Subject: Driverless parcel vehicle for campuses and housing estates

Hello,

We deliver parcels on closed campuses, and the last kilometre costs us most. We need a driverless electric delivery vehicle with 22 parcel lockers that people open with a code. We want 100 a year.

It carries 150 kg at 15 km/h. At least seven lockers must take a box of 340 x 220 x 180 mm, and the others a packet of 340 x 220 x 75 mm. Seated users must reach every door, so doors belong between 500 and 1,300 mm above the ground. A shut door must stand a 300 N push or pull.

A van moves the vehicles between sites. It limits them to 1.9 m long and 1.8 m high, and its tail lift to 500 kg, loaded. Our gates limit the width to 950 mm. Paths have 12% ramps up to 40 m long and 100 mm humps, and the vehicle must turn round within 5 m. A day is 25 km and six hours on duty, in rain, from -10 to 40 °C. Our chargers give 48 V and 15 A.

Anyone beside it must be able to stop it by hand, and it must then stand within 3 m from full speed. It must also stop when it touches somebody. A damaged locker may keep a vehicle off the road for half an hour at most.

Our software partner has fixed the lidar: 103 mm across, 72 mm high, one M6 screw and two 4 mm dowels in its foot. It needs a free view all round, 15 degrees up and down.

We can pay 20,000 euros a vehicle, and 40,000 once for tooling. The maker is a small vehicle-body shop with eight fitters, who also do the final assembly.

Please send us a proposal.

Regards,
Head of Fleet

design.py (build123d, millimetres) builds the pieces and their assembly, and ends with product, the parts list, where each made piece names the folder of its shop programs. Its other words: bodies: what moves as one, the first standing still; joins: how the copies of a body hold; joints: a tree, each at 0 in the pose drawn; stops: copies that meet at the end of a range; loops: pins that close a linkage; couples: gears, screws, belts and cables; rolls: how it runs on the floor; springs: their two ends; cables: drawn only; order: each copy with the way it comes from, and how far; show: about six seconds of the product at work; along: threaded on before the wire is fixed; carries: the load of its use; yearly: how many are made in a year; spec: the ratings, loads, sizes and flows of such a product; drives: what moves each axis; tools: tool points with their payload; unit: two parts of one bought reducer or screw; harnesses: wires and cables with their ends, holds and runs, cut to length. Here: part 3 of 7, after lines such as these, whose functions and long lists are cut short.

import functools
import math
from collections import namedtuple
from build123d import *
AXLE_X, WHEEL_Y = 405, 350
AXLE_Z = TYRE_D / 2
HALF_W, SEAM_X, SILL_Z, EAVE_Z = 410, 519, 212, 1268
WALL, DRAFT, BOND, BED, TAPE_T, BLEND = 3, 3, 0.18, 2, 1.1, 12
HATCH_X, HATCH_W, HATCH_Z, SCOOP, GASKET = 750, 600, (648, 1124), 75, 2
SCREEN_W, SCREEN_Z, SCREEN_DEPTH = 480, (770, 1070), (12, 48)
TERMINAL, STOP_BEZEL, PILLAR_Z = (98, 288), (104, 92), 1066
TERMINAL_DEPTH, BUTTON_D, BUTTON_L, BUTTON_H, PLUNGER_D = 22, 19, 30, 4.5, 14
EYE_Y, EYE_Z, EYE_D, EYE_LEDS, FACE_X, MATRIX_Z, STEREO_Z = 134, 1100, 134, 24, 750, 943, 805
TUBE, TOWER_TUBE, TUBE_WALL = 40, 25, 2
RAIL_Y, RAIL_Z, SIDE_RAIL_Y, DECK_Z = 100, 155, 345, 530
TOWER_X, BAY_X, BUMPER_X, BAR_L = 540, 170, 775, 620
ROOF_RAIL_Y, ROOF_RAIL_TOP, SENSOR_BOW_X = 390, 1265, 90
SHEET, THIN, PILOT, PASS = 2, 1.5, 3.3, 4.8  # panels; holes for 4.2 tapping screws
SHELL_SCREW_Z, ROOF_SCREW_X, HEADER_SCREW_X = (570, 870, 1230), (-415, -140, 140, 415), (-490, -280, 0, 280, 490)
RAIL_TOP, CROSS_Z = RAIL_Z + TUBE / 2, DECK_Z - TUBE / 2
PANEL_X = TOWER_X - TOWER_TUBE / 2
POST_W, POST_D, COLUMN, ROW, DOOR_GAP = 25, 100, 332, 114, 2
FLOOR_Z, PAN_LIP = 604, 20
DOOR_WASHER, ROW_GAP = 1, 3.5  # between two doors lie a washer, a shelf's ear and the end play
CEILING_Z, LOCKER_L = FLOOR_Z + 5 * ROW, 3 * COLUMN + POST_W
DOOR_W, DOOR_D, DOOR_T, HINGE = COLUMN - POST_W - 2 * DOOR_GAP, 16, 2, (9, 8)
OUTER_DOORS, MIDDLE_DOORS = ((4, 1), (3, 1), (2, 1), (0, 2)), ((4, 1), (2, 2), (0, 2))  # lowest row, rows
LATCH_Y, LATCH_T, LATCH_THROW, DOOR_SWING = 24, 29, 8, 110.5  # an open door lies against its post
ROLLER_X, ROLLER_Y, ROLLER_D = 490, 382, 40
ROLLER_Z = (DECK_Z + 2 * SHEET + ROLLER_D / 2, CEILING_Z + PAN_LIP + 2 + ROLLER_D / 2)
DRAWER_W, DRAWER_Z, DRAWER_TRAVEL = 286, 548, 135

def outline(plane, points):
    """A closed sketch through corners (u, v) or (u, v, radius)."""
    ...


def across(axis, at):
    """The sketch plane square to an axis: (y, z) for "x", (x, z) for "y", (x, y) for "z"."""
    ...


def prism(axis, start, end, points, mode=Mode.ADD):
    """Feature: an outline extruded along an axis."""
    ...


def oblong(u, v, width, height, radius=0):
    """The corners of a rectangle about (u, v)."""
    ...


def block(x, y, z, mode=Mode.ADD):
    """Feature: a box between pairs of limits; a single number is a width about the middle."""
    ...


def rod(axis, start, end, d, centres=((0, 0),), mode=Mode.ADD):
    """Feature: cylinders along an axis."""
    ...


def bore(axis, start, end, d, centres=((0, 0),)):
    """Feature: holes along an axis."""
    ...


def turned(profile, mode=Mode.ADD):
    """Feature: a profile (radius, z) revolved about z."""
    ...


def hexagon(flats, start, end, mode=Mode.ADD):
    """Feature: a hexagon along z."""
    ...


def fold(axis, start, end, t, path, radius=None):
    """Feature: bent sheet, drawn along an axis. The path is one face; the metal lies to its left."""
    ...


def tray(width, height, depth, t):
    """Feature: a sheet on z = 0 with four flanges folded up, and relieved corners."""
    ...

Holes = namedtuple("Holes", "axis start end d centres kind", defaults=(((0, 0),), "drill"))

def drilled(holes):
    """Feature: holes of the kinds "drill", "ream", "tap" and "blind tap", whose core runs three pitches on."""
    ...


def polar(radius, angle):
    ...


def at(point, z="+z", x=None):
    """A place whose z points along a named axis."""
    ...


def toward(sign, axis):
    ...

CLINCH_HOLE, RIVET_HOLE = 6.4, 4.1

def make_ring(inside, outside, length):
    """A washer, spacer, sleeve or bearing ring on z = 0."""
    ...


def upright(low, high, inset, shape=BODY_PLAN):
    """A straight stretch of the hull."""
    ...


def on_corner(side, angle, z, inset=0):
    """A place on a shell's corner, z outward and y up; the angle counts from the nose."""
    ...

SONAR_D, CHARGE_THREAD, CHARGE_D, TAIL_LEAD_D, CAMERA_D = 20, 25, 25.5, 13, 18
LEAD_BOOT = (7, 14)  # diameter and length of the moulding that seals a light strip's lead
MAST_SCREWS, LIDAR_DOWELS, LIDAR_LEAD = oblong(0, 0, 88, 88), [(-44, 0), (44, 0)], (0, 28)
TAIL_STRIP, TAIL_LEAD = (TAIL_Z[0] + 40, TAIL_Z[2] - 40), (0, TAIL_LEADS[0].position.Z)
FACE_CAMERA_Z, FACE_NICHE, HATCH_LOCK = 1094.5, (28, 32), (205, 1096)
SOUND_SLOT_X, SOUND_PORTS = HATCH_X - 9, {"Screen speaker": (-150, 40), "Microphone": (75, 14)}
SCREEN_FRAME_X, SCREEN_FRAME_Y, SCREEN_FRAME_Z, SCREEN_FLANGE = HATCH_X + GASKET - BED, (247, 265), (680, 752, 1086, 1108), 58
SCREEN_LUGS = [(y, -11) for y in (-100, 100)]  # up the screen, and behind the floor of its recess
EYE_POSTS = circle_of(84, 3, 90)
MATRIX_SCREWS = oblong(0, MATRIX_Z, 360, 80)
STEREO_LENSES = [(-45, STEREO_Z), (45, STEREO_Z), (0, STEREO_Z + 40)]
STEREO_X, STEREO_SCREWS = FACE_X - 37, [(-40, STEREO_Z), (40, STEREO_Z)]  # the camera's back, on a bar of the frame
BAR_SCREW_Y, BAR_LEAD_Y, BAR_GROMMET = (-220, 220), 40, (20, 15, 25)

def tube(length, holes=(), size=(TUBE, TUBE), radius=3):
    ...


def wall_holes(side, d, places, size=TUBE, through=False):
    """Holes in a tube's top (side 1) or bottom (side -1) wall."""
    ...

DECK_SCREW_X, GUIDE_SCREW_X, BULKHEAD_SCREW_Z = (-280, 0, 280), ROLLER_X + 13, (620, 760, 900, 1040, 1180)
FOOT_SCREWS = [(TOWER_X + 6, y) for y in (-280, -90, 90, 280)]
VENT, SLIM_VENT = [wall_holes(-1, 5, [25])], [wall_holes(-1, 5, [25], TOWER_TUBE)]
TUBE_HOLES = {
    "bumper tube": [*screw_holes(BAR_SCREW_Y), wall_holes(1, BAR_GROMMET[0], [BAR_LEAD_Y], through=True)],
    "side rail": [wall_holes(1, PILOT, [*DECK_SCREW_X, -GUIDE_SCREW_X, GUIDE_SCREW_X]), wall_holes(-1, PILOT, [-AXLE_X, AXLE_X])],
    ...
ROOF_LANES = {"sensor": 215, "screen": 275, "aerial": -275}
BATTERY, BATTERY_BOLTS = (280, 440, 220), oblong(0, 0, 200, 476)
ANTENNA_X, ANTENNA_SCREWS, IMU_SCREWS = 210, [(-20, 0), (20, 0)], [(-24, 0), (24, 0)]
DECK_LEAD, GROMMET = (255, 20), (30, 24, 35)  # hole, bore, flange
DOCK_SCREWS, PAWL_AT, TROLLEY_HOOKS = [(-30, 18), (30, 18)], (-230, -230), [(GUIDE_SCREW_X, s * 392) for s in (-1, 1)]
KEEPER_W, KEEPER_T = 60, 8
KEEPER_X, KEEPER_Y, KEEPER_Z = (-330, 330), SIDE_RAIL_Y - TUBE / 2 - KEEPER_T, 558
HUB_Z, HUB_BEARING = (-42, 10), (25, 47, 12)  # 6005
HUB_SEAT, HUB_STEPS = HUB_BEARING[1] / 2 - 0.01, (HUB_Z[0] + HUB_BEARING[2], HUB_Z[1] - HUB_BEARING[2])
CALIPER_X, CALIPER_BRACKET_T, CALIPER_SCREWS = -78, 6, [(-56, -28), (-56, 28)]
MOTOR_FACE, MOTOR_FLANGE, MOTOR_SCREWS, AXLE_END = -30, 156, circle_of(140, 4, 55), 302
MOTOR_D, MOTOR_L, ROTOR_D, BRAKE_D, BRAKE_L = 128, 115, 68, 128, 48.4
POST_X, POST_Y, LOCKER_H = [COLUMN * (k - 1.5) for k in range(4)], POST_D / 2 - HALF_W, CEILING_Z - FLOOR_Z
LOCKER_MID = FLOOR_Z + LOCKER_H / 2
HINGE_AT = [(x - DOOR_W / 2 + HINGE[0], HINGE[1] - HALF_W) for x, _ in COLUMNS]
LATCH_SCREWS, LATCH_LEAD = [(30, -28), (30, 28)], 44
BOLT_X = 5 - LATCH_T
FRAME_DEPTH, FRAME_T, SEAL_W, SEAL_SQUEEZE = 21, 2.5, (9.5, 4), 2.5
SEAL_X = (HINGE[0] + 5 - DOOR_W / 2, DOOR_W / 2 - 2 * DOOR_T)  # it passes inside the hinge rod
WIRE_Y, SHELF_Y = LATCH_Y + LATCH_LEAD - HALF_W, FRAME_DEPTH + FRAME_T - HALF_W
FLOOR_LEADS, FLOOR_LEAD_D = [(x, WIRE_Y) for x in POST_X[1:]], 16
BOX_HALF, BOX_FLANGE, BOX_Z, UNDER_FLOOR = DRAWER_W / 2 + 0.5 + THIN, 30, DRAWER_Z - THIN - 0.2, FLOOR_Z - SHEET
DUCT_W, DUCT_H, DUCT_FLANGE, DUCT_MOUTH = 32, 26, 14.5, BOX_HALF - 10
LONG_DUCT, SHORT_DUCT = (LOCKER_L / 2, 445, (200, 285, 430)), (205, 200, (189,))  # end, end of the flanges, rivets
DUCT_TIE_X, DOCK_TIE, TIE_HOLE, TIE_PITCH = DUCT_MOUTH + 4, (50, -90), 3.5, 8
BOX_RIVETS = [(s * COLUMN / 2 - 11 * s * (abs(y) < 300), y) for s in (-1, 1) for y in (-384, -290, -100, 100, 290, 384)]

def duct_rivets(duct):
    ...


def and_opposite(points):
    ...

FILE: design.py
def door_z(row, rows):
    """The height of a door's middle."""
    return FLOOR_Z + DOOR_WASHER - ROW_GAP / 2 + (row + rows / 2) * ROW


def door_height(rows):
    return rows * ROW - ROW_GAP


ROD_HOLE = 5.3  # floor, shelves and ceiling have these holes before they are welded, and the jig's bars through them line them up
HINGE_HOLES = [Holes("z", 3, -3, ROD_HOLE, and_opposite(HINGE_AT))]
FLOOR_RIVETS = BOX_RIVETS + and_opposite([(s * x, WIRE_Y + y) for s, duct in ((1, LONG_DUCT), (-1, SHORT_DUCT)) for x, y in duct_rivets(duct)])


def make_locker_floor():
    with BuildPart() as pan:
        fold("x", -LOCKER_L / 2, LOCKER_L / 2, SHEET, [(HALF_W, -PAN_LIP), (HALF_W, 0), (-HALF_W, 0), (-HALF_W, -PAN_LIP)])
        bore("z", -SHEET, 0, FLOOR_LEAD_D, and_opposite(FLOOR_LEADS))
        bore("z", -SHEET, 0, RIVET_HOLE, FLOOR_RIVETS)
        drilled(HINGE_HOLES)
    return pan.part


def make_cable_bush():
    r = FLOOR_LEAD_D / 2 - 0.05
    with BuildPart() as bush:
        turned([(6.35, -1.5), (9.15, -1.5), (9.15, 0), (r, 0), (r, SHEET + 0.2), (r + 0.5, SHEET + 0.2), (r - 0.4, 8), (6.35, 8)])
        block(20, 3, (0, 8), Mode.SUBTRACT)
        block(3, 20, (0, 8), Mode.SUBTRACT)
    return bush.part


def make_locker_ceiling():
    with BuildPart() as pan:
        fold("x", -LOCKER_L / 2, LOCKER_L / 2, SHEET, [(-HALF_W, PAN_LIP), (-HALF_W, 0), (HALF_W, 0), (HALF_W, PAN_LIP)])
        drilled(HINGE_HOLES)
    return pan.part


def latch_holes(doors):
    """In a post that lies along x, with its latches on top."""
    spots = lambda points: [(door_z(*door) - LOCKER_MID + dz, LATCH_Y + dy - POST_D / 2) for door in doors for dy, dz in points]
    return [Holes("z", POST_W / 2, POST_W / 2 - TUBE_WALL, d, spots(points)) for d, points in ((PILOT, LATCH_SCREWS), (14, [(LATCH_LEAD, 0)]))]


def make_hinge_post():
    return tube(LOCKER_H, (), (POST_D, POST_W), 2)


def make_latch_post():
    return tube(LOCKER_H, latch_holes(OUTER_DOORS), (POST_D, POST_W), 2)


def make_middle_post():
    return tube(LOCKER_H, latch_holes(MIDDLE_DOORS), (POST_D, POST_W), 2)


def make_locker_runner():
    return tube(2 * HALF_W - 28, (), (40, PAN_LIP - SHEET), 2)


def make_partition():
    with BuildPart() as wall:
        block(2 * (HALF_W - POST_D), LOCKER_H, SHEET)
    return wall.part


def make_back_wall():
    with BuildPart() as wall:
        block(COLUMN - SHEET, LOCKER_H, SHEET)
    return wall.part


def make_shelf():
    """Its ear is welded to the post and reaches between two doors, where it holds the hinge rod.."""
    half, post, front = (COLUMN - SHEET) / 2, (POST_W - COLUMN) / 2, 0.5 - HALF_W
    with BuildPart() as shelf:
        fold("x", -half, half, THIN, [(-SHEET / 2, 0), (SHELF_Y, 0), (SHELF_Y, -12)])
        for s in (-1, 1):
            block((s * (COLUMN - POST_W) / 2, s * half), (-HALF_W, POST_D - HALF_W), 40, Mode.SUBTRACT)
        block((-half, post + 26), (-HALF_W, SHELF_Y + 5), 40, Mode.SUBTRACT)
        prism("z", -THIN, 0, [(post, SHELF_Y + 5), (post, front, 4), (post + 23, front, 6), (post + 23, SHELF_Y + 5)])
        bore("z", -THIN, 0, ROD_HOLE, HINGE_AT[1:2])
    return shelf.part


def seal_outline(rows, inset, z=0):
    """The outer edge of a door's seal, drawn in by inset."""
    return oblong(sum(SEAL_X) / 2, z, SEAL_X[1] - SEAL_X[0] - 2 * inset, door_height(rows) - 4 * DOOR_T - 2 * inset, 12 - inset)


def door_frame(doors):
    """Welded in and its seams sealed. Its rails are the lockers' sills: rain runs down in front of it and leaves under the doors."""
    post = (COLUMN - POST_W) / 2
    with BuildPart() as frame:
        block(2 * post, (FLOOR_Z, CEILING_Z), (0, FRAME_T))
        for row, rows in doors:
            prism("z", 0, FRAME_T, seal_outline(rows, SEAL_W[1] + 3, door_z(row, rows)), Mode.SUBTRACT)
            if row:
                block((-post, 23.2 - post), (FLOOR_Z + row * ROW - THIN - 0.5, FLOOR_Z + row * ROW + 0.5), (0, FRAME_T), Mode.SUBTRACT)
    return frame.part


def make_outer_door_frame():
    return door_frame(OUTER_DOORS)


def make_middle_door_frame():
    return door_frame(MIDDLE_DOORS)


def locker_seal(rows):
    """A sponge wedge, stuck by its broad foot into the door, whose face is z = 0."""
    top = FRAME_DEPTH + SEAL_SQUEEZE
    with BuildPart() as seal:
        prism("z", DOOR_T, top, seal_outline(rows, 0))
        loft([outline(across("z", z), seal_outline(rows, width)) for z, width in zip((DOOR_T, top), SEAL_W)], ruled=True, mode=Mode.SUBTRACT)
    return seal.part


def door_holes(rows):
    half = door_height(rows) / 2
    return [Holes("y", s * half, s * (half - DOOR_T), 5.2, [(HINGE[0] - DOOR_W / 2, HINGE[1])]) for s in (-1, 1)]


def door(rows):
    """The face is z = 0, the hinge toward -x."""
    with BuildPart() as leaf:
        tray(DOOR_W, door_height(rows), DOOR_D, DOOR_T)
        drilled(door_holes(rows))
    return leaf.part


def make_small_door():
    return door(1)


def make_large_door():
    return door(2)


def make_striker():
    """Striker, latch and bolt share an origin: on the post, at the latch's mouth.."""
    skin = DOOR_T - LATCH_Y
    with BuildPart() as striker:
        fold("x", BOLT_X - 8, BOLT_X + 8, SHEET, [(skin, 24), (skin, -1), (18, -1)])
        prism("z", -1, 1, oblong(BOLT_X, 8.6, 9, 10, 1), Mode.SUBTRACT)  # the bolt falls in with 0.6 to spare
    return striker.part


def make_latch():
    with BuildPart() as latch:
        prism("x", -LATCH_T, 0, oblong(29, 0, 58, 72, 3))
        block((-LATCH_T, BOLT_X + 11.5), (0, 18), 5, Mode.SUBTRACT)
        block((BOLT_X - 2.1, BOLT_X + 2.1), (4.9, 13.1), (-5, 20 + LATCH_THROW), Mode.SUBTRACT)
        bore("x", -LATCH_T, 0, 4.5, LATCH_SCREWS)
        sockets("Latch")
    return latch.part


def make_latch_bolt():
    with BuildPart() as bolt:
        prism("x", BOLT_X - 2, BOLT_X + 2, [(5, 2), (12, -5), (13, -5), (13, 20), (5, 20)])
    return bolt.part


BLOCK_X, BLOCK_W = (-39, -14), 25
ROLLER_HOLES = [Holes("x", BLOCK_X[1], BLOCK_X[0], 12, kind="tap")]


def make_lower_roller_block():
    """The roller's middle is the origin. The head reaches under the corner post."""
    (back, face), top = BLOCK_X, FLOOR_Z - SHEET - ROLLER_Z[0]
    with BuildPart() as piece:
        prism("y", -BLOCK_W / 2, BLOCK_W / 2, [(back, -13, 2), (face, -13, 2), (face, top - 12, 7), (20, top - 12, 2), (20, top), (back, top)])
        drilled(ROLLER_HOLES)
    return piece.part


def make_upper_roller_block():
    top = ROOF_RAIL_TOP - TOWER_TUBE - ROLLER_Z[1]
    with BuildPart() as piece:
        block(BLOCK_X, BLOCK_W, (top - 40, top))
        drilled(ROLLER_HOLES)
    return piece.part


def make_roller():
    with BuildPart() as roller:
        turned([(0, BLOCK_X[0] - 8), (6, BLOCK_X[0] - 8), (6, BLOCK_X[1]), (7.5, BLOCK_X[1]), (7.5, -7), (ROLLER_D / 2, -7, 1), (ROLLER_D / 2, 7, 1), (11, 7), (11, 8), (0, 8)])
        hexagon(6, 3, 8, Mode.SUBTRACT)
    return roller.part


LOCK_BOARD, LOCK_BOARD_Y, LOCK_Z = (240, 70), -340, DRAWER_Z + 20
DRAWER_BACK = WIRE_Y + DUCT_W / 2 + DRAWER_TRAVEL + 30
DRAWER_STOPS = and_opposite([(s * 120, DRAWER_BACK + 2.1) for s in (-1, 1)])
DOCK_X, DOCK_Z, DOCK_RIVETS, DOCK_LEAD_Y = BOX_HALF + 27, 562, (-48, 8), -20


def board_holes(size):
    return oblong(0, 0, size[0] - 12, size[1] - 12) + [(0, s * (size[1] / 2 - 6)) for s in (-1, 1)]


def hat(axis, start, end, half, flange, bottom):
    """Feature: a channel whose two flanges lie under the locker's floor."""
    top = UNDER_FLOOR - THIN
    fold(axis, start, end, THIN, [(-half - flange, top), (-half, top), (-half, bottom), (half, bottom), (half, top), (half + flange, top)])


def make_lock_box():
    with BuildPart() as box:
        hat("y", SHEET + 0.5 - HALF_W, HALF_W - SHEET - 0.5, BOX_HALF, BOX_FLANGE, BOX_Z)
        for s in (-1, 1):
            block(400, (s * (HALF_W - 17), s * HALF_W), (UNDER_FLOOR - 11, FLOOR_Z), Mode.SUBTRACT)
            prism("x", -200, 200, oblong(s * WIRE_Y, UNDER_FLOOR, DUCT_W + 1, 2 * DUCT_H + 0.6), Mode.SUBTRACT)
            prism("x", -200, 200, oblong(s * WIRE_Y, UNDER_FLOOR, DUCT_W + 6, 10), Mode.SUBTRACT)
        bore("x", 0, 200, 14, [(DOCK_LEAD_Y, DOCK_Z)])
        bore("x", 0, 200, RIVET_HOLE, [(y, DOCK_Z) for y in DOCK_RIVETS])
        bore("z", UNDER_FLOOR - THIN, UNDER_FLOOR, RIVET_HOLE, BOX_RIVETS)
        bore("z", BOX_Z, BOX_Z + THIN, 4.2, DRAWER_STOPS)
        bore("z", BOX_Z, BOX_Z + THIN, TIE_HOLE, [hole for off in (-TIE_PITCH / 2, TIE_PITCH / 2) for hole in ((off, 0), (DOCK_TIE[0], DOCK_TIE[1] + off))])
    return box.part


def duct(size):
    """Its mouth stands into the lock box, where it holds the drawer down and ends its travel.."""
    (end, flange_end, _), bottom, half = size, UNDER_FLOOR - DUCT_H, DUCT_W / 2
    with BuildPart() as channel:
        hat("x", DUCT_MOUTH, end - 3.5, half, DUCT_FLANGE, bottom)
        for span in ((0, BOX_HALF + BOX_FLANGE + 1), (KEEPER_X[1] - KEEPER_W / 2, KEEPER_X[1] + KEEPER_W / 2), (flange_end, end)):
            block(span, 100, (UNDER_FLOOR - 3.5, FLOOR_Z), Mode.SUBTRACT)
        fold("y", 3.5 - half, half - 3.5, THIN, [(end - 20, bottom), (end, bottom), (end, UNDER_FLOOR - 2)])
        bore("z", UNDER_FLOOR - THIN, UNDER_FLOOR, RIVET_HOLE, duct_rivets(size))
        bore("z", bottom, bottom + THIN, TIE_HOLE, [(DUCT_TIE_X, k * TIE_PITCH) for k in (-1, 0, 1)])
    return channel.part


def make_long_duct():
    return duct(LONG_DUCT)


def make_short_duct():
    return duct(SHORT_DUCT)


def make_lock_drawer():
    """Carries a lock board out under the floor's lip. The horns at its back meet the ducts."""
    half, horn = DRAWER_W / 2, DRAWER_BACK - 30
    with BuildPart() as drawer:
        fold("y", 3.5 - HALF_W, DRAWER_BACK, THIN, [(-half, UNDER_FLOOR - 0.5), (-half, DRAWER_Z), (half, DRAWER_Z), (half, UNDER_FLOOR - 0.5)])
        block(400, (-HALF_W, horn), (UNDER_FLOOR - DUCT_H - 0.4, FLOOR_Z), Mode.SUBTRACT)
        fold("x", 3.5 - half, half - 3.5, THIN, [(-HALF_W, FLOOR_Z - PAN_LIP - 1), (-HALF_W, DRAWER_Z), (-380, DRAWER_Z)])
        bore("y", -HALF_W, THIN - HALF_W, 19, [(0, LOCK_Z)])
        bore("z", DRAWER_Z, DRAWER_Z + THIN, 4.2, [(x, y + LOCK_BOARD_Y) for x, y in board_holes(LOCK_BOARD)])
    return drawer.part


def make_drawer_seal():
    """Pushed over the top and the ends of the drawer's front."""
    half, top, bottom = DRAWER_W / 2 - 3.5, FLOOR_Z - PAN_LIP - 1, DRAWER_Z + 2 * THIN
    with BuildPart() as seal:
        block(2 * BOX_HALF, (-HALF_W - 0.6, THIN + 0.6 - HALF_W), (top - 3, top + 1.3))
        for s in (-1, 1):
            block((s * (half - 3), s * BOX_HALF), (-HALF_W - 0.6, SHEET + 1 - HALF_W), (bottom, top + 1.3))
        block(2 * half, (-HALF_W, THIN - HALF_W), (bottom, top), Mode.SUBTRACT)
    return seal.part


def make_dock_plug():
    """Plug and socket share an origin, where their faces meet. The plug is riveted to the lock box, and its leads go straight in.."""
    wall = BOX_HALF - DOCK_X
    with BuildPart() as plug:
        block(22, (0, 16), 16)
        chamfer(plug.edges().group_by(Axis.Y)[-1], 4)
        block((wall, 18), (-40, 0), 28)
        block((wall, wall + 3), (-56, 16), 28)
        bore("x", wall, wall + 3, RIVET_HOLE, [(y, 0) for y in DOCK_RIVETS])
    return plug.part


def make_dock_socket():
    foot = DECK_Z + SHEET - DOCK_Z
    with BuildPart() as socket:
        block(36, (1, 36), (foot, 13))
        block(74, (3, 33), (foot, foot + 3))
        block(22.2, (0, 18), 16.2, Mode.SUBTRACT)
        bore("z", foot, foot + 3, PASS, DOCK_SCREWS)
        sockets("Dock socket")
    return socket.part


def make_locker_pawl():
    """Its weight drops its tooth through the deck, behind the side rail."""
    deck, rail = DECK_Z + SHEET - KEEPER_Z, TUBE / 2 + 5 - SIDE_RAIL_Y - PAWL_AT[1]
    with BuildPart() as pawl:
        prism("x", -PAWL_T / 2, PAWL_T / 2, [(13, -13, 12), (13, 15, 12), (rail - 50, deck + 18, 2), (rail - 50, deck + 11, 2), (rail - 32, deck), (rail, deck), (rail, deck - 12),
                                             (rail + 8, deck - 12), (-10, -13, 20)])
        drilled(PAWL_HOLES)
    return pawl.part


def make_key_lock():
    """A cylinder lock on an M19 barrel; the panel's face is z = 0."""
    with BuildPart() as lock:
        turned([(6.05, -21.9), (9.5, -21.9), (9.5, 0), (11.5, 0), (11.5, 2), (9, 4), (7.05, 4), (7.05, 2), (6.05, 2)])
    return lock.part


def make_lock_plug():
    with BuildPart() as plug:
        turned([(0, -22), (6, -22), (6, 2.05), (7, 2.05), (7, 4), (0, 4)])
        block(1.5, 8, (-4, 4), Mode.SUBTRACT)
    return plug.part


def make_lock_ring():
    with BuildPart() as nut:
        hexagon(22, -3, 0)
        bore("z", -3, 0, 19)
    return nut.part


def make_lock_cam(grip, reach):
    """A cranked tongue that turns behind what lies grip under the panel's face; its bevelled edges draw the panel in."""
    with BuildPart() as cam:
        fold("x", -9, 9, 2, [(-9, -24), (16, -24), (16, -grip - 2.2), (reach, -grip - 2.2)])
        for s in (-1, 1):
            prism("y", 12, reach, [(s * 3, -grip), (s * 10, -grip), (s * 10, -grip - 1.8)], Mode.SUBTRACT)
    return cam.part


TANG_T = 12
TANG_HOLES, KEEPER_HOLES = [Holes("y", 0, -TANG_T, 8, kind="tap")], [Holes("y", KEEPER_T, 0, 11)]
PAWL_T, PAWL_LIFT = 8, 21.6
PAWL_HOLES = [Holes("x", PAWL_T / 2, -PAWL_T / 2, 10.2)]


def make_locker_tang():
    """Tang and keeper share an origin: on their bolt, where they meet.."""
    with BuildPart() as tang:
        block(50, (-TANG_T, 0), (-16, FLOOR_Z - SHEET - KEEPER_Z))
        drilled(TANG_HOLES)
    return tang.part


def make_locker_keeper():
    """Welded to the side rail."""
    with BuildPart() as keeper:
        block(KEEPER_W, (0, KEEPER_T), (DECK_Z - TUBE + 4 - KEEPER_Z, UNDER_FLOOR - DUCT_H - 3 - KEEPER_Z))
        drilled(KEEPER_HOLES)
    return keeper.part


HINGE_ROD_L = LOCKER_H + 2 * SHEET + 8


def make_hinge_rod():
    with BuildPart() as pin:
        rod("z", -HINGE_ROD_L, 0, 5)
        rod("z", 0, 2, 8)
    return pin.part


def make_rod_retainer(bite=0.02):
    with BuildPart() as washer:
        turned([(5.75, 0), (5.75, 0.2), (4.8, 0.2), (2.5 - bite, 1.3), (2.5 - bite, 1.08), (4.75, 0)])
        with PolarLocations(3, 6):
            Box(2.6, 0.8, 4, mode=Mode.SUBTRACT)
    return washer.part


# ---- Electrics. A panel's x is its tower's y, and its y the height.

Unit = namedtuple("Unit", "panel at size")
UNITS = {"Drive controller": Unit("rear", (-170, 670), (170, 120, 50)), "Contactor": Unit("rear", (110, 605), (70, 80, 50)),
         "Main switch": Unit("rear", (245, 730), (68, 68, 50)), "Fuse box": Unit("rear", (120, 730), (80, 80, 50)),
         "Converter": Unit("rear", (-170, 830), (150, 80, 40)), "Safety controller": Unit("rear", (170, 850), (110, 110, 45)),
         "Stop receiver": Unit("rear", (170, 950), (80, 50, 25)), "Stop button": Unit("rear", (175, 1085), (68, 68, 55)),
         "Computer": Unit("front", (-205, 740), (190, 260, 85)), "Router": Unit("front", (240, 800), (140, 90, 36)), "Steering driver": Unit("front", (225, 670), (130, 80, 36)),
         "Brake actuator": Unit("brake", (0, 235), (130, 70, 70)), "Lidar box": Unit("bow", (135, 0), (80, 24, 32))}
HEAVY_UNITS, EAR_T = ("Computer", "Drive controller", "Converter", "Brake actuator"), 3  # on four M5 screws, in clinch nuts or, for the computer, in its tapped back
PANEL_T, PANEL_FLANGE, PANEL_Z = 3, 25, (DECK_Z + THIN, ROOF_RAIL_TOP - TOWER_TUBE - 2)
BRAKE_PANEL_X, BRAKE_PANEL_SCREWS = TOWER_X + TUBE / 2 + PANEL_T, [(s * RAIL_Y, z) for s in (-1, 1) for z in (195, 235, 275)]
CONTROL_BOARD, CONTROL_BOARD_Z, STANDOFF = (150, 150), 1015, 10
# Each tower's fan draws filtered air up through the floor and over the finned units; it leaves at the top, and by the gaps round the locker block.
# 60 m3/h carry 20 W/K and the walls 6: the nose's 105 W warm it by 4 K, and by 10 K with 150 W of sun on the window.
FAN, FILTER_T, FAN_AT, FAN_SCREWS, OUTLET_AT = (120, 25), 16, {"front": (635, -205), "rear": (686, -170)}, oblong(0, 0, 105, 105), (190, 1188)
# The front units' plugs face a hatch in the bulkhead. Screwed from the locker bay, the units come out through it, and the nose stays on.
SERVICE_AT, SERVICE_HATCH, SERVICE_LAP = (-15, 745), (170, 320), (8, 22)
SERVICE_SCREWS = oblong(*SERVICE_AT, SERVICE_HATCH[0] - 30, SERVICE_HATCH[1] + 24)
SPEAKER_AT, SPEAKER_D, SPEAKER_SCREWS = (690, -50), 76, [(0, -48), (0, 48)]  # it sounds down through the front floor
LEVER_AT, LEVER_Z, LEVER_DRUM, LEVER_SWING, LEVER_SCREWS = (-290, 870), 30, 22, 60, [(-29, -20), (-29, 20)]
BOWDEN_AT, BOWDEN_GROMMET = (PANEL_X + LEVER_Z + LEVER_DRUM, LEVER_AT[0] - 10), (12, 5, 16)
TRUNK_TIE_Y = {"front": 92, "rear": 0}
TRUNK_TIE_Z, LANE_TIE_Z, SHELL_TIE_Y, HOSE_TIE = (625, 730, 850), (1010, 1130), 165, (185, 235)
STOP_TIES, SCREEN_TIE, TOP_TIE = ((165, 925), (305, 960), (305, 1030)), (-235, 1130), (85, 1215)
FLOOR_LEAD_X, FLOOR_LEAD_Y = 600, {"front": {"trunk": 45, "steering": 130}, "rear": {"trunk": 0, "motor": -185, "battery": 200}}
TUBE_HOLES["frame post"] = [*VENT, wall_holes(1, PILOT, [z - (DECK_Z - TUBE + RAIL_TOP) / 2 for _, z in BRAKE_PANEL_SCREWS[:3]])]


def fixing_holes(name):
    """In a unit's ears, or in the back of a front one."""
    width, height, _ = UNITS[name].size
    return oblong(0, 0, width + (-30 if UNITS[name].panel == "front" else 16), height - 24)[::1 if name in HEAVY_UNITS else 2]


def unit_screws(panel, heavy=False):
    return [(u.at[0] + x, u.at[1] + y) for name, u in UNITS.items() if u.panel == panel and (name in HEAVY_UNITS or panel == "front") == heavy for x, y in fixing_holes(name)]


TUBE_HOLES["roof bow"] = [*SLIM_VENT, wall_holes(1, PILOT, [x for x, _ in unit_screws("bow")], TOWER_TUBE)]

# M6 studs on the units' faces: place, and the way the lead leaves.
STUD_L, LUG_T = 12, 1.5
STUDS = {"Drive controller": {"U": (-60, -44, "-y"), "V": (-32, -44, "-y"), "W": (-4, -44, "-y"), "B+": (58, -40, "+x"), "B-": (58, 40, "+x")},
         "Contactor": {"A1": (17, 25, "+y"), "A2": (-17, 25, "-x")},
         "Main switch": {"in": (22, -22, "-y"), "out": (-22, 22, "-x")},
         "Fuse box": {"in": (24, 22, "+x"), "out": (7, -24, "-y"), "N1": (24, -2, "+x"), "N2": (-24, -20, "-x")}}
# Sockets: width, height and depth of each kind, and where the bought units have them or their own leads (z points out).
SOCKETS = {"Mini-Fit 2x1": (10, 6, 9), "Mini-Fit 2x2": (10, 10, 9), "Mini-Fit 2x3": (14.3, 10, 9), "Mini-Fit 2x5": (22.7, 10, 9), "Deutsch 6": (20.5, 16.5, 14),
           "Micro-Fit 2x1": (7.5, 4.5, 6), "Micro-Fit 2x2": (7.5, 7.5, 6), "Micro-Fit 2x3": (10.5, 7.5, 6), "Micro-Fit 2x4": (13.5, 7.5, 6),
           **{f"pluggable 3.81 {poles}": (3.81 * poles + 1.3, 11.5, 6) for poles in (6, 10, 12, 14)}, "JST XH 2": (8, 6, 5), "JST XH 4": (13, 6, 5), "JST PH 2": (6, 5, 4.5), "JST PH 3": (8, 5, 4.5), "JST PH 4": (10, 5, 4.5),
           "M40 2": (46.5, 0, 16), "M12 power 2": (18.5, 0, 9), "XT30": (10.7, 5.7, 6), "RJ45": (14, 13.5, 13), "HDMI": (20.5, 10.5, 9), "USB-A": (16.5, 8.5, 12),
           "USB-C": (12.5, 7, 6.5), "SMA": (8.5, 0, 4), "M8 3": (11.5, 0, 7), "M8 4": (11.5, 0, 7), "M12 4": (15.5, 0, 9), "M12 8": (15.5, 0, 9)}
PORTS = {
    "Battery": {"power": ("M40 2", (140, 160, 145), "+x"), "charge": ("M12 power 2", (140, -160, 20), "+x"), "can": ("M8 4", (-140, 0, 145), "-x")},
    "Drive controller": {"control": ("Micro-Fit 2x3", (85, 15, 22), "+x"), "motor": ("Micro-Fit 2x4", (25, -60, 32), "-y")},
    "Contactor": {"coil": ("Micro-Fit 2x2", (-35, 0, 20), "-x")},
    "Fuse box": {"branches": ("Mini-Fit 2x3", (-40, 20, 22), "-x")},
    "Brake actuator": {"plug": ("Deutsch 6", (0, 35, 30), "+y"), "left rear": ("fitting", (-65, 0, 30), "-x"), "right rear": ("fitting", (65, 0, 30), "+x"),
                       "left front": ("fitting", (-50, 35, 30), "+y"), "right front": ("fitting", (50, 35, 30), "+y")},
    "Converter": {"in": ("XT30", (75, -15, 22), "+x"), "out": ("Mini-Fit 2x5", (75, 10, 22), "+x")},
    "Safety controller": {"io": ("pluggable 3.81 12", (-55, -24, 25), "-x"), "control": ("pluggable 3.81 10", (-55, 27, 25), "-x"), "stops": ("pluggable 3.81 14", (55, 10, 25), "+x")},
    "Stop button": {"contacts": ("M12 4", (34, 0, 28), "+x")}, "Stop receiver": {"contacts": ("pluggable 3.81 6", (40, -6, 15), "+x")},
    "Computer": {"power": ("Mini-Fit 2x1", (95, -45, 30), "+x"), "can": ("Micro-Fit 2x4", (95, -70, 30), "+x"), "network": ("RJ45", (95, 80, 50), "+x"),
                 "stereo": ("USB-A", (95, 30, 62), "+x"), **{f"camera {k + 1}": ("SMA", (30 - 20 * k, 130, 22), "+y") for k in range(4)},
                 "lidar": ("RJ45", (25, 130, 55), "+y"), "inertial": ("USB-A", (0, 130, 55), "+y"), "speaker": ("Micro-Fit 2x1", (95, -100, 66), "+x"),
                 "video": ("HDMI", (-68, 130, 22), "+y"), "touch": ("USB-A", (-55, 130, 55), "+y"), "face": ("USB-A", (-78, 130, 55), "+y")},
    "Router": {"power": ("Micro-Fit 2x1", (-70, -15, 20), "-x"), "network": ("RJ45", (-70, 20, 22), "-x"),
               **{f"{band} {k}": ("SMA", (x + 20 * k, 45, 18), "+y") for band, x in (("5G", -25), ("satellite", 15)) for k in (1, 2)}},
    "Steering driver": {"power": ("XT30", (-65, -10, 20), "-x"), "can": ("Micro-Fit 2x1", (-65, 15, 20), "-x"), "motor": ("Mini-Fit 2x2", (-45, -40, 18), "-y"),
                        "hall": ("Micro-Fit 2x3", (-20, -40, 18), "-y"), "angle": ("Micro-Fit 2x2", (5, -40, 18), "-y")},
    "Lidar box": {"network": ("RJ45", (22, 12, 16), "+y"), "power": ("Micro-Fit 2x1", (2, 12, 16), "+y"), "lidar": ("M12 8", (-20, 0, 32), "+z")},
    "Dock socket": {"plug": ("M8 4", (18, DECK_LEAD[1], 0), "+x")}, "Dock plug": {"lead": ("lead", (BOX_HALF - DOCK_X, DOCK_LEAD_Y, 0), "-x")},
    "Speaker": {"lead": ("lead", (0, 0, 34), "+z")}, "Fan": {"plug": ("JST XH 2", (-35, FAN[0] / 2, 20), "+y")},
    **{name: {"lead": ("lead", (-19.5, 0, 10), "-x")} for name in SOUND_PORTS},
    "Steering motor": {"motor": ("lead", (-23.2, 6, 160), "-x"), "hall": ("lead", (-23.2, -6, 160), "-x")}, "Angle sensor": {"lead": ("lead", (0, 0, 0), "-z")},
    "Drive stator": {"phases": ("lead", (0, 74, 60), "+y")}, "Parking brake": {"lead": ("lead", (0, BRAKE_D / 2, 24), "+y")}, "Motor encoder": {"lead": ("lead", (0, 26, 14), "+y")},
    "Transaxle case": {"left": ("fitting", (55, 4 - AXLE_END, 0), "+y"), "right": ("fitting", (55, AXLE_END - 4, 0), "-y")},
    "Brake caliper": {"hose": ("fitting", (CALIPER_X, CALIPER_BRACKET_T / 2 + 1, 0), "-y")},
    "Contact rail": {"plug": ("M8 4", (0, BAR_LEAD_Y, 0), "-x")}, "Charge socket": {"lead": ("lead", (0, 0, -26), "-z")},
    "Touchscreen": {**{name: (kind, (x, 82, -52), "-y") for name, kind, x in (("video", "HDMI", -160), ("touch", "USB-C", -130), ("power", "Micro-Fit 2x1", -100))},
                    "Screen speaker": ("JST PH 2", (-150, 115, -36), "+y"), "Microphone": ("JST PH 3", (75, 115, -36), "+y")},
    "Face camera": {"usb": ("USB-C", (0, 0, -18), "-z")}, "Stereo camera": {"usb": ("USB-C", (-30, STEREO_Z + 40, 0), "-z")}, "Inertial unit": {"usb": ("USB-C", (0, 22, 16), "+y")},
    "Lidar": {"lead": ("lead", (*LIDAR_LEAD, 0), "-z")}, "Roof camera": {"coax": ("SMA", (0, 0, -26), "-z")},
    "Antenna": {"5G": ("SMA", (-9, -49, 8), "-y"), "satellite": ("SMA", (9, -49, 8), "-y")},
    "Terminal": {"bus": ("JST XH 4", (0, -40, -TERMINAL_DEPTH), "-z")}, "Text matrix": {"bus": ("JST XH 4", (0, 0, 0), "-z")},
    "Push button": {"contacts": ("spade 2.8", (0, 0, -BUTTON_L), "-z")},
    "Sonar": {"plug": ("M8 3", (0, 0, -22), "-z")}, "Side sonar": {"plug": ("M8 3", (0, -8, -15), "-y")},
    "Headlamp": {"lead": ("lead", (0, 0, -22), "-z")}, "Latch": {"plug": ("JST PH 4", (0, LATCH_LEAD, 0), "+x")},
    "Tail light": {"lead": ("lead", (*TAIL_LEAD, -LEAD_BOOT[1]), "-z")},
}


def sockets(name):
    """Feature: a unit's sockets, each round its contact carrier."""
    for kind, point, out in PORTS.get(name, {}).values():
        if kind in SOCKETS:
            width, height, depth = SOCKETS[kind]
            with BuildSketch(at(point, out)) as mouth:
                for part, mode in ((1, Mode.ADD), (0.5, Mode.SUBTRACT)):
                    Rectangle(part * width, part * height, mode=mode) if height else Circle(part * width / 2, mode=mode)
            extrude(mouth.sketch, -depth, mode=Mode.SUBTRACT)


def tie_holes(upright_ties, level_ties):
    """Feature: a pair of holes for each cable tie."""
    bore("z", -PANEL_T, 0, 6, [(u + s * 7, z) for u, z in upright_ties for s in (-1, 1)] + [(side * u, z + s * 7) for u, z in level_ties for s in (-1, 1) for side in (-1, 1)])


def unit(name, fins=0, knob=0):
    """A bought case on two ears, or with tapped holes in its back."""
    w, h, d = UNITS[name].size
    with BuildPart() as case:
        prism("z", 0, d, oblong(0, 0, w, h, 4))
        if UNITS[name].panel == "front":
            bore("z", 0, 10, 5, fixing_holes(name))
        else:
            prism("z", 0, EAR_T, oblong(0, 0, w + 30, h, 4))
            bore("z", 0, EAR_T, 5.5 if name in HEAVY_UNITS else PASS, fixing_holes(name))
        if fins:
            with Locations((-20, 15, d) if name in STUDS else (0, 0, d)):
                with GridLocations(10, 0, fins, 1):
                    Box(6, h - 30 * (name in STUDS), 20, mode=Mode.SUBTRACT)
        if knob:
            turned([(0, d), (knob / 3, d), (knob / 3, d + 14), (knob / 2, d + 14), (knob / 2, d + 26, 5), (0, d + 28)])
        if name in STUDS:
            rod("z", d, d + STUD_L, 6, [stud[:2] for stud in STUDS[name].values()])
        sockets(name)
    return case.part


def make_stud_cap():
    """Grips the stud's end and covers nut and lug; the lead leaves toward +x."""
    with BuildPart() as cap:
        turned([(0, 0.5), (9.5, 0.5), (9.5, STUD_L + 2, 3), (0, STUD_L + 2)])
        block((0, 18), 16, (0.5, 11))
        bore("z", 0, LUG_T + 6.5, 15)
        bore("z", 0, STUD_L, 5.6)
        block((0, 18), 13, (0, 9), Mode.SUBTRACT)
    return cap.part


def bulkhead(panel):
    """Its two flanges stand between the tower's posts; the lower one is screwed to the cross member."""
    (low, high), half = PANEL_Z, SIDE_RAIL_Y - TOWER_TUBE / 2 - 4
    with BuildPart() as sheet:
        prism("z", -PANEL_T, 0, oblong(0, (low + high) / 2, 2 * HALF_W - 12, high - low, 4))
        for z in PANEL_Z:
            prism("z", -PANEL_T, 0, oblong(0, z, 2 * half + 6, 18), Mode.SUBTRACT)
        fold("x", -half, half, PANEL_T, [(low, PANEL_FLANGE), (low, -PANEL_T), (high, -PANEL_T), (high, PANEL_FLANGE)])
        if panel == "front":
            prism("z", -PANEL_T, 0, oblong(*SERVICE_AT, *SERVICE_HATCH, 15), Mode.SUBTRACT)
            bore("z", -PANEL_T, 0, CLINCH_HOLE, SERVICE_SCREWS)
            bore("z", -PANEL_T, 0, 5.5, unit_screws(panel, heavy=True))
        else:
            bore("z", -PANEL_T, 0, PILOT, unit_screws(panel) + [(LEVER_AT[0] + x, LEVER_AT[1] + y) for x, y in LEVER_SCREWS])
            bore("z", -PANEL_T, 0, CLINCH_HOLE, unit_screws(panel, heavy=True))
        bore("z", -PANEL_T, 0, 4.2, [(x, CONTROL_BOARD_Z + y) for x, y in CONTROL_HOLES])
        for d, heights in ((PASS, BULKHEAD_SCREW_Z), (12, SHELL_SCREW_Z)):
            bore("z", -PANEL_T, 0, d, [(s * SIDE_RAIL_Y, z) for s in (-1, 1) for z in heights])
        bore("y", low, low + PANEL_T, PASS, [(y, x - PANEL_X) for x, y in FOOT_SCREWS])
        with BuildSketch():
            with Locations(*((s * OUTLET_AT[0], OUTLET_AT[1]) for s in (-1, 1))):
                with GridLocations(0, 12, 1, 5):
                    SlotOverall(120, 8)
        extrude(amount=-PANEL_T, mode=Mode.SUBTRACT)
        lanes = [(-y, z) for y in ROOF_LANES.values() for z in LANE_TIE_Z] if panel == "front" else [SCREEN_TIE]
        tie_holes([*((TRUNK_TIE_Y[panel], z) for z in TRUNK_TIE_Z), *lanes, *STOP_TIES[1:]], [(SHELL_TIE_Y, CONTROL_BOARD_Z), STOP_TIES[0] if panel == "front" else TOP_TIE])
    return sheet.part


def make_front_bulkhead():
    return bulkhead("front")


def make_rear_bulkhead():
    return bulkhead("rear")


def make_service_cover():
    with BuildPart() as cover:
        prism("z", 0, SHEET, oblong(*SERVICE_AT, *(size + 2 * lap for size, lap in zip(SERVICE_HATCH, SERVICE_LAP)), 8))
        bore("z", 0, SHEET, 5.8, SERVICE_SCREWS)
    return cover.part


def make_release_housing():
    """Holds the cable's drum and its detent; the lever swings between its two pins."""
    with BuildPart() as housing:
        prism("x", -20, 0, [(-30, 0), (30, 0), (30, 2 * LEVER_Z, 20), (-30, 2 * LEVER_Z, 2)])
        prism("z", 0, EAR_T, oblong(-18, 0, 36, 60, 4))
        rod("y", -45, -30, 10, [(-10, LEVER_Z + LEVER_DRUM)])
        bore("y", -45, -35, 5, [(-10, LEVER_Z + LEVER_DRUM)])
        rod("x", 0, 8, 6, [(-y, LEVER_Z + z) for y, z in (polar(22, -30), polar(22, LEVER_SWING + 30))])
        bore("x", -20, 0, 10.1, [(0, LEVER_Z)])
        bore("z", 0, EAR_T, PASS, LEVER_SCREWS)
    return housing.part


def make_release_lever():
    with BuildPart() as lever:
        prism("x", 0.1, 8, oblong(-56, LEVER_Z, 128, 16, 7))
        rod("x", -20.1, 0.1, 10, [(0, LEVER_Z)])
        rod("x", -22, -20.1, 14, [(0, LEVER_Z)])
    return lever.part


def make_brake_panel():
    with BuildPart() as sheet:
        prism("z", -PANEL_T, 0, oblong(*UNITS["Brake actuator"].at, 400, 104, 6))
        bore("z", -PANEL_T, 0, CLINCH_HOLE, unit_screws("brake", heavy=True))
        bore("z", -PANEL_T, 0, PASS, BRAKE_PANEL_SCREWS)
        tie_holes([], [HOSE_TIE])
    return sheet.part


FLOOR_GAP, LOOM_ANGLE = 4, 85  # between a tower's floor and its shell; where the shell's looms come down its corners


def floor_plan(low, high, grow=0):
    """The outline of a tower's floor as a solid, with a bay at each corner for the shell's loom."""
    with BuildPart() as slab:
        add(upright(low, high, WALL + FLOOR_GAP - grow))
        for side in (-1, 1):
            x, y, _ = on_corner(side, LOOM_ANGLE, 0, WALL).position
            prism("z", low, high, oblong(x + 10, y, 48 - 2 * grow, 32 - 2 * grow, 12 - grow), Mode.SUBTRACT)
    return slab.part


def tower_floor(panel):
    """Shuts the electrics off from the road's spray.."""
    with BuildPart() as floor:
        add(floor_plan(0, THIN))
        block((SEAM_X, 900), 900, (0, THIN), Mode.INTERSECT)
        for side in (-1, 1):
            prism("z", 0, THIN, oblong(SEAM_X, side * SIDE_RAIL_Y, 2 * (TOWER_X - SEAM_X) + TOWER_TUBE + 9, TOWER_TUBE + 9, 3), Mode.SUBTRACT)
        bore("z", 0, THIN, GROMMET[0], [(FLOOR_LEAD_X, y) for y in FLOOR_LEAD_Y[panel].values()])
        bore("z", 0, THIN, PASS, FOOT_SCREWS)
        bore("z", 0, THIN, FAN[0] - 4, [FAN_AT[panel]])
        bore("z", 0, THIN, 4.5, [(FAN_AT[panel][0] + x, FAN_AT[panel][1] + y) for x, y in FAN_SCREWS])
        if panel == "front":
            bore("z", 0, THIN, 4.5, [(SPEAKER_AT[0] + x, SPEAKER_AT[1] + y) for x, y in SPEAKER_SCREWS])
            with BuildSketch():
                for y in range(-24, 25, 8):
                    with Locations((SPEAKER_AT[0], SPEAKER_AT[1] + y)):
                        SlotOverall(round(2 * math.sqrt((SPEAKER_D / 2 - 6) ** 2 - y ** 2)), 5)
            extrude(amount=THIN, mode=Mode.SUBTRACT)
        else:
            bore("z", 0, THIN, BOWDEN_GROMMET[0], [BOWDEN_AT])
    return floor.part


def make_front_floor():
    return tower_floor("front")


def make_rear_floor():
    return tower_floor("rear")


def make_floor_seal():
    """Pushed over the floor's edge."""
    with BuildPart() as seal:
        add(floor_plan(-2, THIN + 2, FLOOR_GAP + 1.5))
        add(floor_plan(0, THIN), mode=Mode.SUBTRACT)
        add(floor_plan(-3, THIN + 3, -6), mode=Mode.SUBTRACT)
        block((PANEL_X + 1, 900), 900, 20, Mode.INTERSECT)
    return seal.part


CONTROL_HOLES, EYE_BOARD_D = [(x, y) for y, x in board_holes(CONTROL_BOARD[::-1])], EYE_D + 14


# The boards' connectors, J1 onward: the edge that each faces, its place along that edge, and its nets.
SUPPLY = ("+12V", "GND")
CAN_BUS = (*SUPPLY, "CANH", "CANL")
BRANCH_FUSES = {"OUT1_12V": 2, "OUT2_12V": 3, "BUS_12V": 2, "PANEL_12V": 2.5, "FAN_12V": 1.5, "LAMPS1_12V": 1.5, "LAMPS2_12V": 1.5, "SONAR_12V": 0.5}  # amps
EDGES = {"-x": 1, "+x": 2}
CONTROL_PORTS = {"power": ("-y", -5, SUPPLY), "outlet 1": ("-y", 7, ("OUT1_12V", "GND")), "outlet 2": ("+y", -40, ("OUT2_12V", "GND")), "fan": ("+y", 45, ("FAN_12V", "FAN")),
                 **{f"bus {k}": ("-y", x, ("BUS_12V", *CAN_BUS[1:])) for k, x in enumerate((-34, -19, 20, 35), 1)},
                 **{f"panel {k}": ("-x", y, ("PANEL_12V", "GND", "RS485A", "RS485B")) for k, y in enumerate((34, 49), 1)},
                 **{f"lamp {k}": (edge, y, (f"LAMPS{EDGES[edge]}_12V", f"LAMP{k}")) for k, (edge, y) in enumerate(((edge, y) for y in (20, -14, -25) for edge in EDGES), 1)},
                 **{f"sonar {k}": (*place, ("SONAR_12V", "GND", f"ECHO{k}")) for k, place in enumerate((("-x", -37), ("+x", -37), ("-x", -50), ("+x", -50), ("-y", -48), ("-y", 49)), 1)}}
LOCK_PORTS = {"feed": ("+y", 96, CAN_BUS), "link": ("+y", -26, CAN_BUS),
              **{f"latch {k}": ("+y", x, ("+12V", f"COIL{k}", f"DOOR{k}", "GND")) for k, x in enumerate((-96, -82, -68, -54, 54, 68, 82, -12, 12, 26, 40), 1)}}
EYE_PORTS = {"supply": ("-z", 0, ("+12V", "RETURN"))}


def circuit_board(size, holes):
    with BuildPart() as board:
        block(*size, (0, 1.6))
        bore("z", 0, 1.6, 3.2, holes)
    return board.part


def make_control_board():
    return circuit_board(CONTROL_BOARD, CONTROL_HOLES)


def make_lock_board():
    return circuit_board(LOCK_BOARD, board_holes(LOCK_BOARD))


def make_eye_board():
    with BuildPart() as board:
        rod("z", 0, 1.6, EYE_BOARD_D)
        bore("z", 0, 1.6, 3.2, EYE_POSTS)
    return board.part


def make_eye_post():
    with BuildPart() as post:
        rod("z", 0, STANDOFF, 7)
        prism("z", STANDOFF - 2, STANDOFF, oblong(0, 0, 20, 20, 2))
        bore("z", 0, STANDOFF - 2, 3)
    return post.part


def make_battery():
    with BuildPart() as pack:
        prism("z", 0, BATTERY[2], oblong(0, 0, *BATTERY[:2], 10))
        prism("z", BATTERY[2] - 24, BATTERY[2] - 20, oblong(0, 0, BATTERY[0] + 4, BATTERY[1] + 4, 12))
        prism("z", 0, 4, oblong(0, 0, 240, BATTERY[1] + 64, 8))
        bore("z", 0, 4, 9, BATTERY_BOLTS)
        sockets("Battery")
    return pack.part


def make_fan():
    size, high = FAN
    with BuildPart() as fan:
        prism("z", 0, high, oblong(0, 0, size, size, 4))
        bore("z", 0, high, size - 4)
        rod("z", 0, high, 44)
        with Locations((0, 0, high / 2 - 1)):
            with PolarLocations(38, 7):
                Box(36, 1.5, 22, rotation=(35, 0, 0))
        with Locations((0, 0, high - 0.75)):
            with GridLocations(8, 0, 13, 1):
                Box(2, size, 1.5)
        bore("z", 0, high, 4.5, FAN_SCREWS)
        sockets("Fan")
    return fan.part


def make_air_filter():
    """Louvres throw off the spray in front of the mat; the floor's underside is z = 0."""
    mouth = FAN[0] - 8
    with BuildPart() as grille:
        prism("z", -FILTER_T, 0, oblong(0, 0, FAN[0] + 4, FAN[0] + 4, 6))
        bore("z", -FILTER_T, 0, mouth)
        with Locations((0, 0, 5 - FILTER_T)):
            with GridLocations(9, 0, 12, 1):
                Box(1.2, mouth, 12, rotation=(0, 45, 0))
        bore("z", -FILTER_T, 0, 4.5, FAN_SCREWS)
    return grille.part


def make_filter_mat():
    return make_ring(0, FAN[0] - 8, 6)


def make_speaker():
    r = SPEAKER_D / 2
    with BuildPart() as speaker:
        prism("z", 0, EAR_T, oblong(0, 0, 18, 112, 8))
        turned([(0, 0), (r, 0), (r, 8), (22, 22), (22, 34, 2), (0, 34)])
        turned([(0, 0), (r - 5, 0), (10, 12), (0, 9)], Mode.SUBTRACT)
        bore("z", 0, EAR_T, 4.5, SPEAKER_SCREWS)
    return speaker.part


TERMINAL_THREADS = Holes("z", -TERMINAL_DEPTH, 8 - TERMINAL_DEPTH, 4, [(0, -120), (0, 120)])


def make_terminal():
    """Bezel, display and twelve keys; the pillar's face is z = 0."""
    with BuildPart() as terminal:
        prism("z", 0.1, 3, oblong(0, 0, *TERMINAL, 8))
        prism("z", -TERMINAL_DEPTH, 0.1, oblong(0, 0, TERMINAL[0] - 19, TERMINAL[1] - 17, 6))
        prism("z", 3, 4, oblong(0, 90, TERMINAL[0] - 2, 106, 7))
        prism("z", 2.5, 4, oblong(0, 97, 70, 56), Mode.SUBTRACT)
        prism("z", 2, 3, oblong(0, -28, 68, 92, 3), Mode.SUBTRACT)
        with Locations((0, -28, 3)):
            with GridLocations(20, 21, 3, 4):
                Box(15, 15, 3)
        drilled([TERMINAL_THREADS])
        sockets("Terminal")
    return terminal.part


def make_terminal_clamp():
    """A stirrup screwed to the terminal's back."""
    half, back = TERMINAL[1] / 2 - 2, -TERMINAL_DEPTH - SHEET
    with BuildPart() as clamp:
        fold("x", -20, 20, SHEET, [(-half, -WALL - 0.1), (-half, back), (half, back), (half, -WALL - 0.1)])
        bore("z", back, -TERMINAL_DEPTH, 4.5, TERMINAL_THREADS.centres)
        bore("z", back, -TERMINAL_DEPTH, 28, [PORTS["Terminal"]["bus"][1][:2]])
    return clamp.part


def make_terminal_display():
    with BuildPart() as glass:
        prism("z", 4, 4.8, oblong(0, 90, TERMINAL[0] - 2, 106, 7))
        prism("z", 4.3, 4.8, oblong(0, 97, 70, 56), Mode.SUBTRACT)
    return glass.part


# A hand on the red plate of a pillar stops the vehicle: the plate slides on four pins in its yellow bezel and works a push button.
STOP_RIM, STOP_LEDGE, STOP_TRAVEL, STOP_PLATE_T, STOP_FLOOR = 6, 1.1, 2, 2, (-7, -4)
STOP_BACK, STOP_PINS, STOP_PIN_D = STOP_LEDGE + STOP_TRAVEL, oblong(0, 0, 44, 34), 5
STOP_WELL = (STOP_BEZEL[0] - 19, STOP_BEZEL[1] - 17)


def make_stop_bezel():
    face = STOP_BACK + STOP_PLATE_T
    with BuildPart() as bezel:
        prism("z", 0, face, oblong(0, 0, *STOP_BEZEL, 6))
        chamfer(bezel.edges().group_by(Axis.Z)[-1], 1)
        prism("z", STOP_FLOOR[0], 0, oblong(0, 0, *STOP_WELL, 6))
        prism("z", STOP_LEDGE, face, oblong(0, 0, *(size - 2 * STOP_RIM for size in STOP_BEZEL), 3.5), Mode.SUBTRACT)
        prism("z", STOP_FLOOR[1], face, oblong(0, 0, *(size - 4 for size in STOP_WELL), 4), Mode.SUBTRACT)
        bore("z", *STOP_FLOOR, BUTTON_D + 0.4)
        bore("z", *STOP_FLOOR, STOP_PIN_D + 0.8, STOP_PINS)
    return bezel.part


def make_stop_plate():
    with BuildPart() as plate:
        prism("z", STOP_BACK, STOP_BACK + STOP_PLATE_T, oblong(0, 0, *(size - 2 * STOP_RIM - 1 for size in STOP_BEZEL), 3))
        rod("z", STOP_FLOOR[1] + BUTTON_H, STOP_BACK, PLUNGER_D - 2)
        rod("z", STOP_FLOOR[0] - 4, STOP_BACK, STOP_PIN_D, STOP_PINS)
        chamfer(plate.edges().group_by(Axis.Z)[0], 0.6)
    return plate.part


def make_stop_gasket():
    """A sponge wedge that keeps the rain from the pins' holes and the plate from rattling."""
    ring = lambda less: oblong(0, 0, *(size - less for size in STOP_WELL), 14 - less / 2)
    with BuildPart() as gasket:
        prism("z", 0, 8, ring(5))
        loft([outline(across("z", z), ring(less)) for z, less in ((0, 19), (8, 9))], ruled=True, mode=Mode.SUBTRACT)
    return gasket.part


def make_push_button():
    with BuildPart() as button:
        rod("z", -BUTTON_L, 0, BUTTON_D - 2)
        rod("z", -15, 0, BUTTON_D)
        rod("z", 0, 1.5, BUTTON_D + 3)
        bore("z", -8, 1.5, PLUNGER_D + 0.2)
    return button.part


def make_button_plunger():
    with BuildPart() as plunger:
        rod("z", -5, BUTTON_H, PLUNGER_D)
    return plunger.part


def sonar(name):
    with BuildPart() as sensor:
        turned([(0, -22), (9.4, -22), (9.85, -18), (9.85, 0.05), (12, 0.05), (11.5, 2), (7.5, 2), (7.5, 1.2), (0, 1.2)])
        block(20, (-10, -8), (-22, -8), Mode.SUBTRACT)
        sockets(name)
    return sensor.part


def make_roof_camera():
    with BuildPart() as camera:
        turned([(0, -26), (8, -26), (8.3, -22), (8.3, 0.05), (10.5, 0.05), (10.5, 2), (7, 3), (4, 5, 6), (0, 5)])
        sockets("Roof camera")
    return camera.part


def make_charge_socket():
    with BuildPart() as socket:
        prism("z", 0.1, 4, oblong(0, 0, 58, 58, 6))
        turned([(0, -26), (CHARGE_THREAD / 2, -26), (CHARGE_THREAD / 2, 1), (24, 1), (24, 14), (27, 14), (27, 24, 4), (0, 26)])
        block(20, (22, 34), (3, 22))
    return socket.part


SCREEN_BRIDGE, SCREEN_REACH = (-130, -50), SCREEN_FRAME_Y[1] - SHEET
SCREEN_THREADS = [Holes("x", s * SCREEN_REACH, s * (SCREEN_REACH - 10), 4, SCREEN_LUGS) for s in (-1, 1)]


def make_touchscreen():
    with BuildPart() as screen:
        prism("z", -WALL - GASKET, -16, oblong(0, 0, SCREEN_W - 10, 296, 6))
        for y, z in SCREEN_LUGS:
            prism("x", -SCREEN_REACH, SCREEN_REACH, oblong(y, z, 24, 10))
        drilled(SCREEN_THREADS)
        prism("z", -16, -44, oblong(0, 0, 380, 230, 10))
        prism("z", -44, -60, oblong(-130, 96, 100, 28, 3))
        prism("z", -44, -49, oblong(*SCREEN_BRIDGE, 6, 14))
        prism("z", -44, -47, oblong(*SCREEN_BRIDGE, 6, 7), Mode.SUBTRACT)
        sockets("Touchscreen")
    return screen.part


def make_face_camera():
    with BuildPart() as camera:
        block(FACE_NICHE[0] + 16, FACE_NICHE[1] + 5, (-18, -0.1))
        prism("x", 1 - FACE_NICHE[0] / 2, FACE_NICHE[0] / 2 - 1, [(-15, 0), (-7, -10), (11, -10), (15, 0)], Mode.SUBTRACT)
        rod("z", -10, -7, 12, [(0, 2)])
        sockets("Face camera")
    return camera.part


def make_text_matrix():
    with BuildPart() as matrix:
        block(448, 112, (0, 10))
        bore("z", 0, 8, 4, [(y, z - MATRIX_Z) for y, z in MATRIX_SCREWS])
        sockets("Text matrix")
    return matrix.part


def make_stereo_camera():
    with BuildPart() as camera:
        prism("z", 0, 32, oblong(0, STEREO_Z + 20, 130, 80, 8))
        rod("z", 32, 60, 22, STEREO_LENSES)
        bore("z", 0, 10, 6, STEREO_SCREWS)
        sockets("Stereo camera")
    return camera.part


def make_antenna():
    with BuildPart() as antenna:
        turned([(0, 0), (50, 0), (50, 14), (30, 32, 30), (0, 32)])
        block(30, (-49, -40), (0, 15))
        block(30, (-51, -49), 60, Mode.SUBTRACT)
        bore("z", 0, 10, 4, ANTENNA_SCREWS)
        sockets("Antenna")
    return antenna.part


def make_inertial_unit():
    with BuildPart() as case:
        prism("z", 0, 26, oblong(0, 0, 60, 44, 4))
        bore("z", 0, 10, 4, IMU_SCREWS)
        sockets("Inertial unit")
    return case.part


def make_insert():
    with BuildPart() as insert:
        rod("z", -10, 0, 7)
        bore("z", -10, 0, 6)
    return insert.part


# ---- Places

BOTH, HERE, TURNED = (-1, 1), Location(), Rot(0, 0, 180)
FRONT, REAR, HATCH = TURNED, HERE, Pos(GASKET, 0, 0)
ENDS, SIDES, FACES = (FRONT, REAR), (TURNED, HERE), (HERE, TURNED)  # pieces drawn at the rear, on the right, on the left
WHEELS = [at((e * AXLE_X, s * WHEEL_Y, AXLE_Z), toward(s, "y"), toward(-s, "x")) for e in BOTH for s in BOTH]
HUB_BEARINGS = [wheel * Pos(0, 0, z) for wheel in WHEELS[:2] for z in (HUB_Z[0], HUB_STEPS[1])]
COVERS = [wheel * Rot(0, 0, turn) for wheel, turn in zip(WHEELS, (3, 145, -28, -5))]
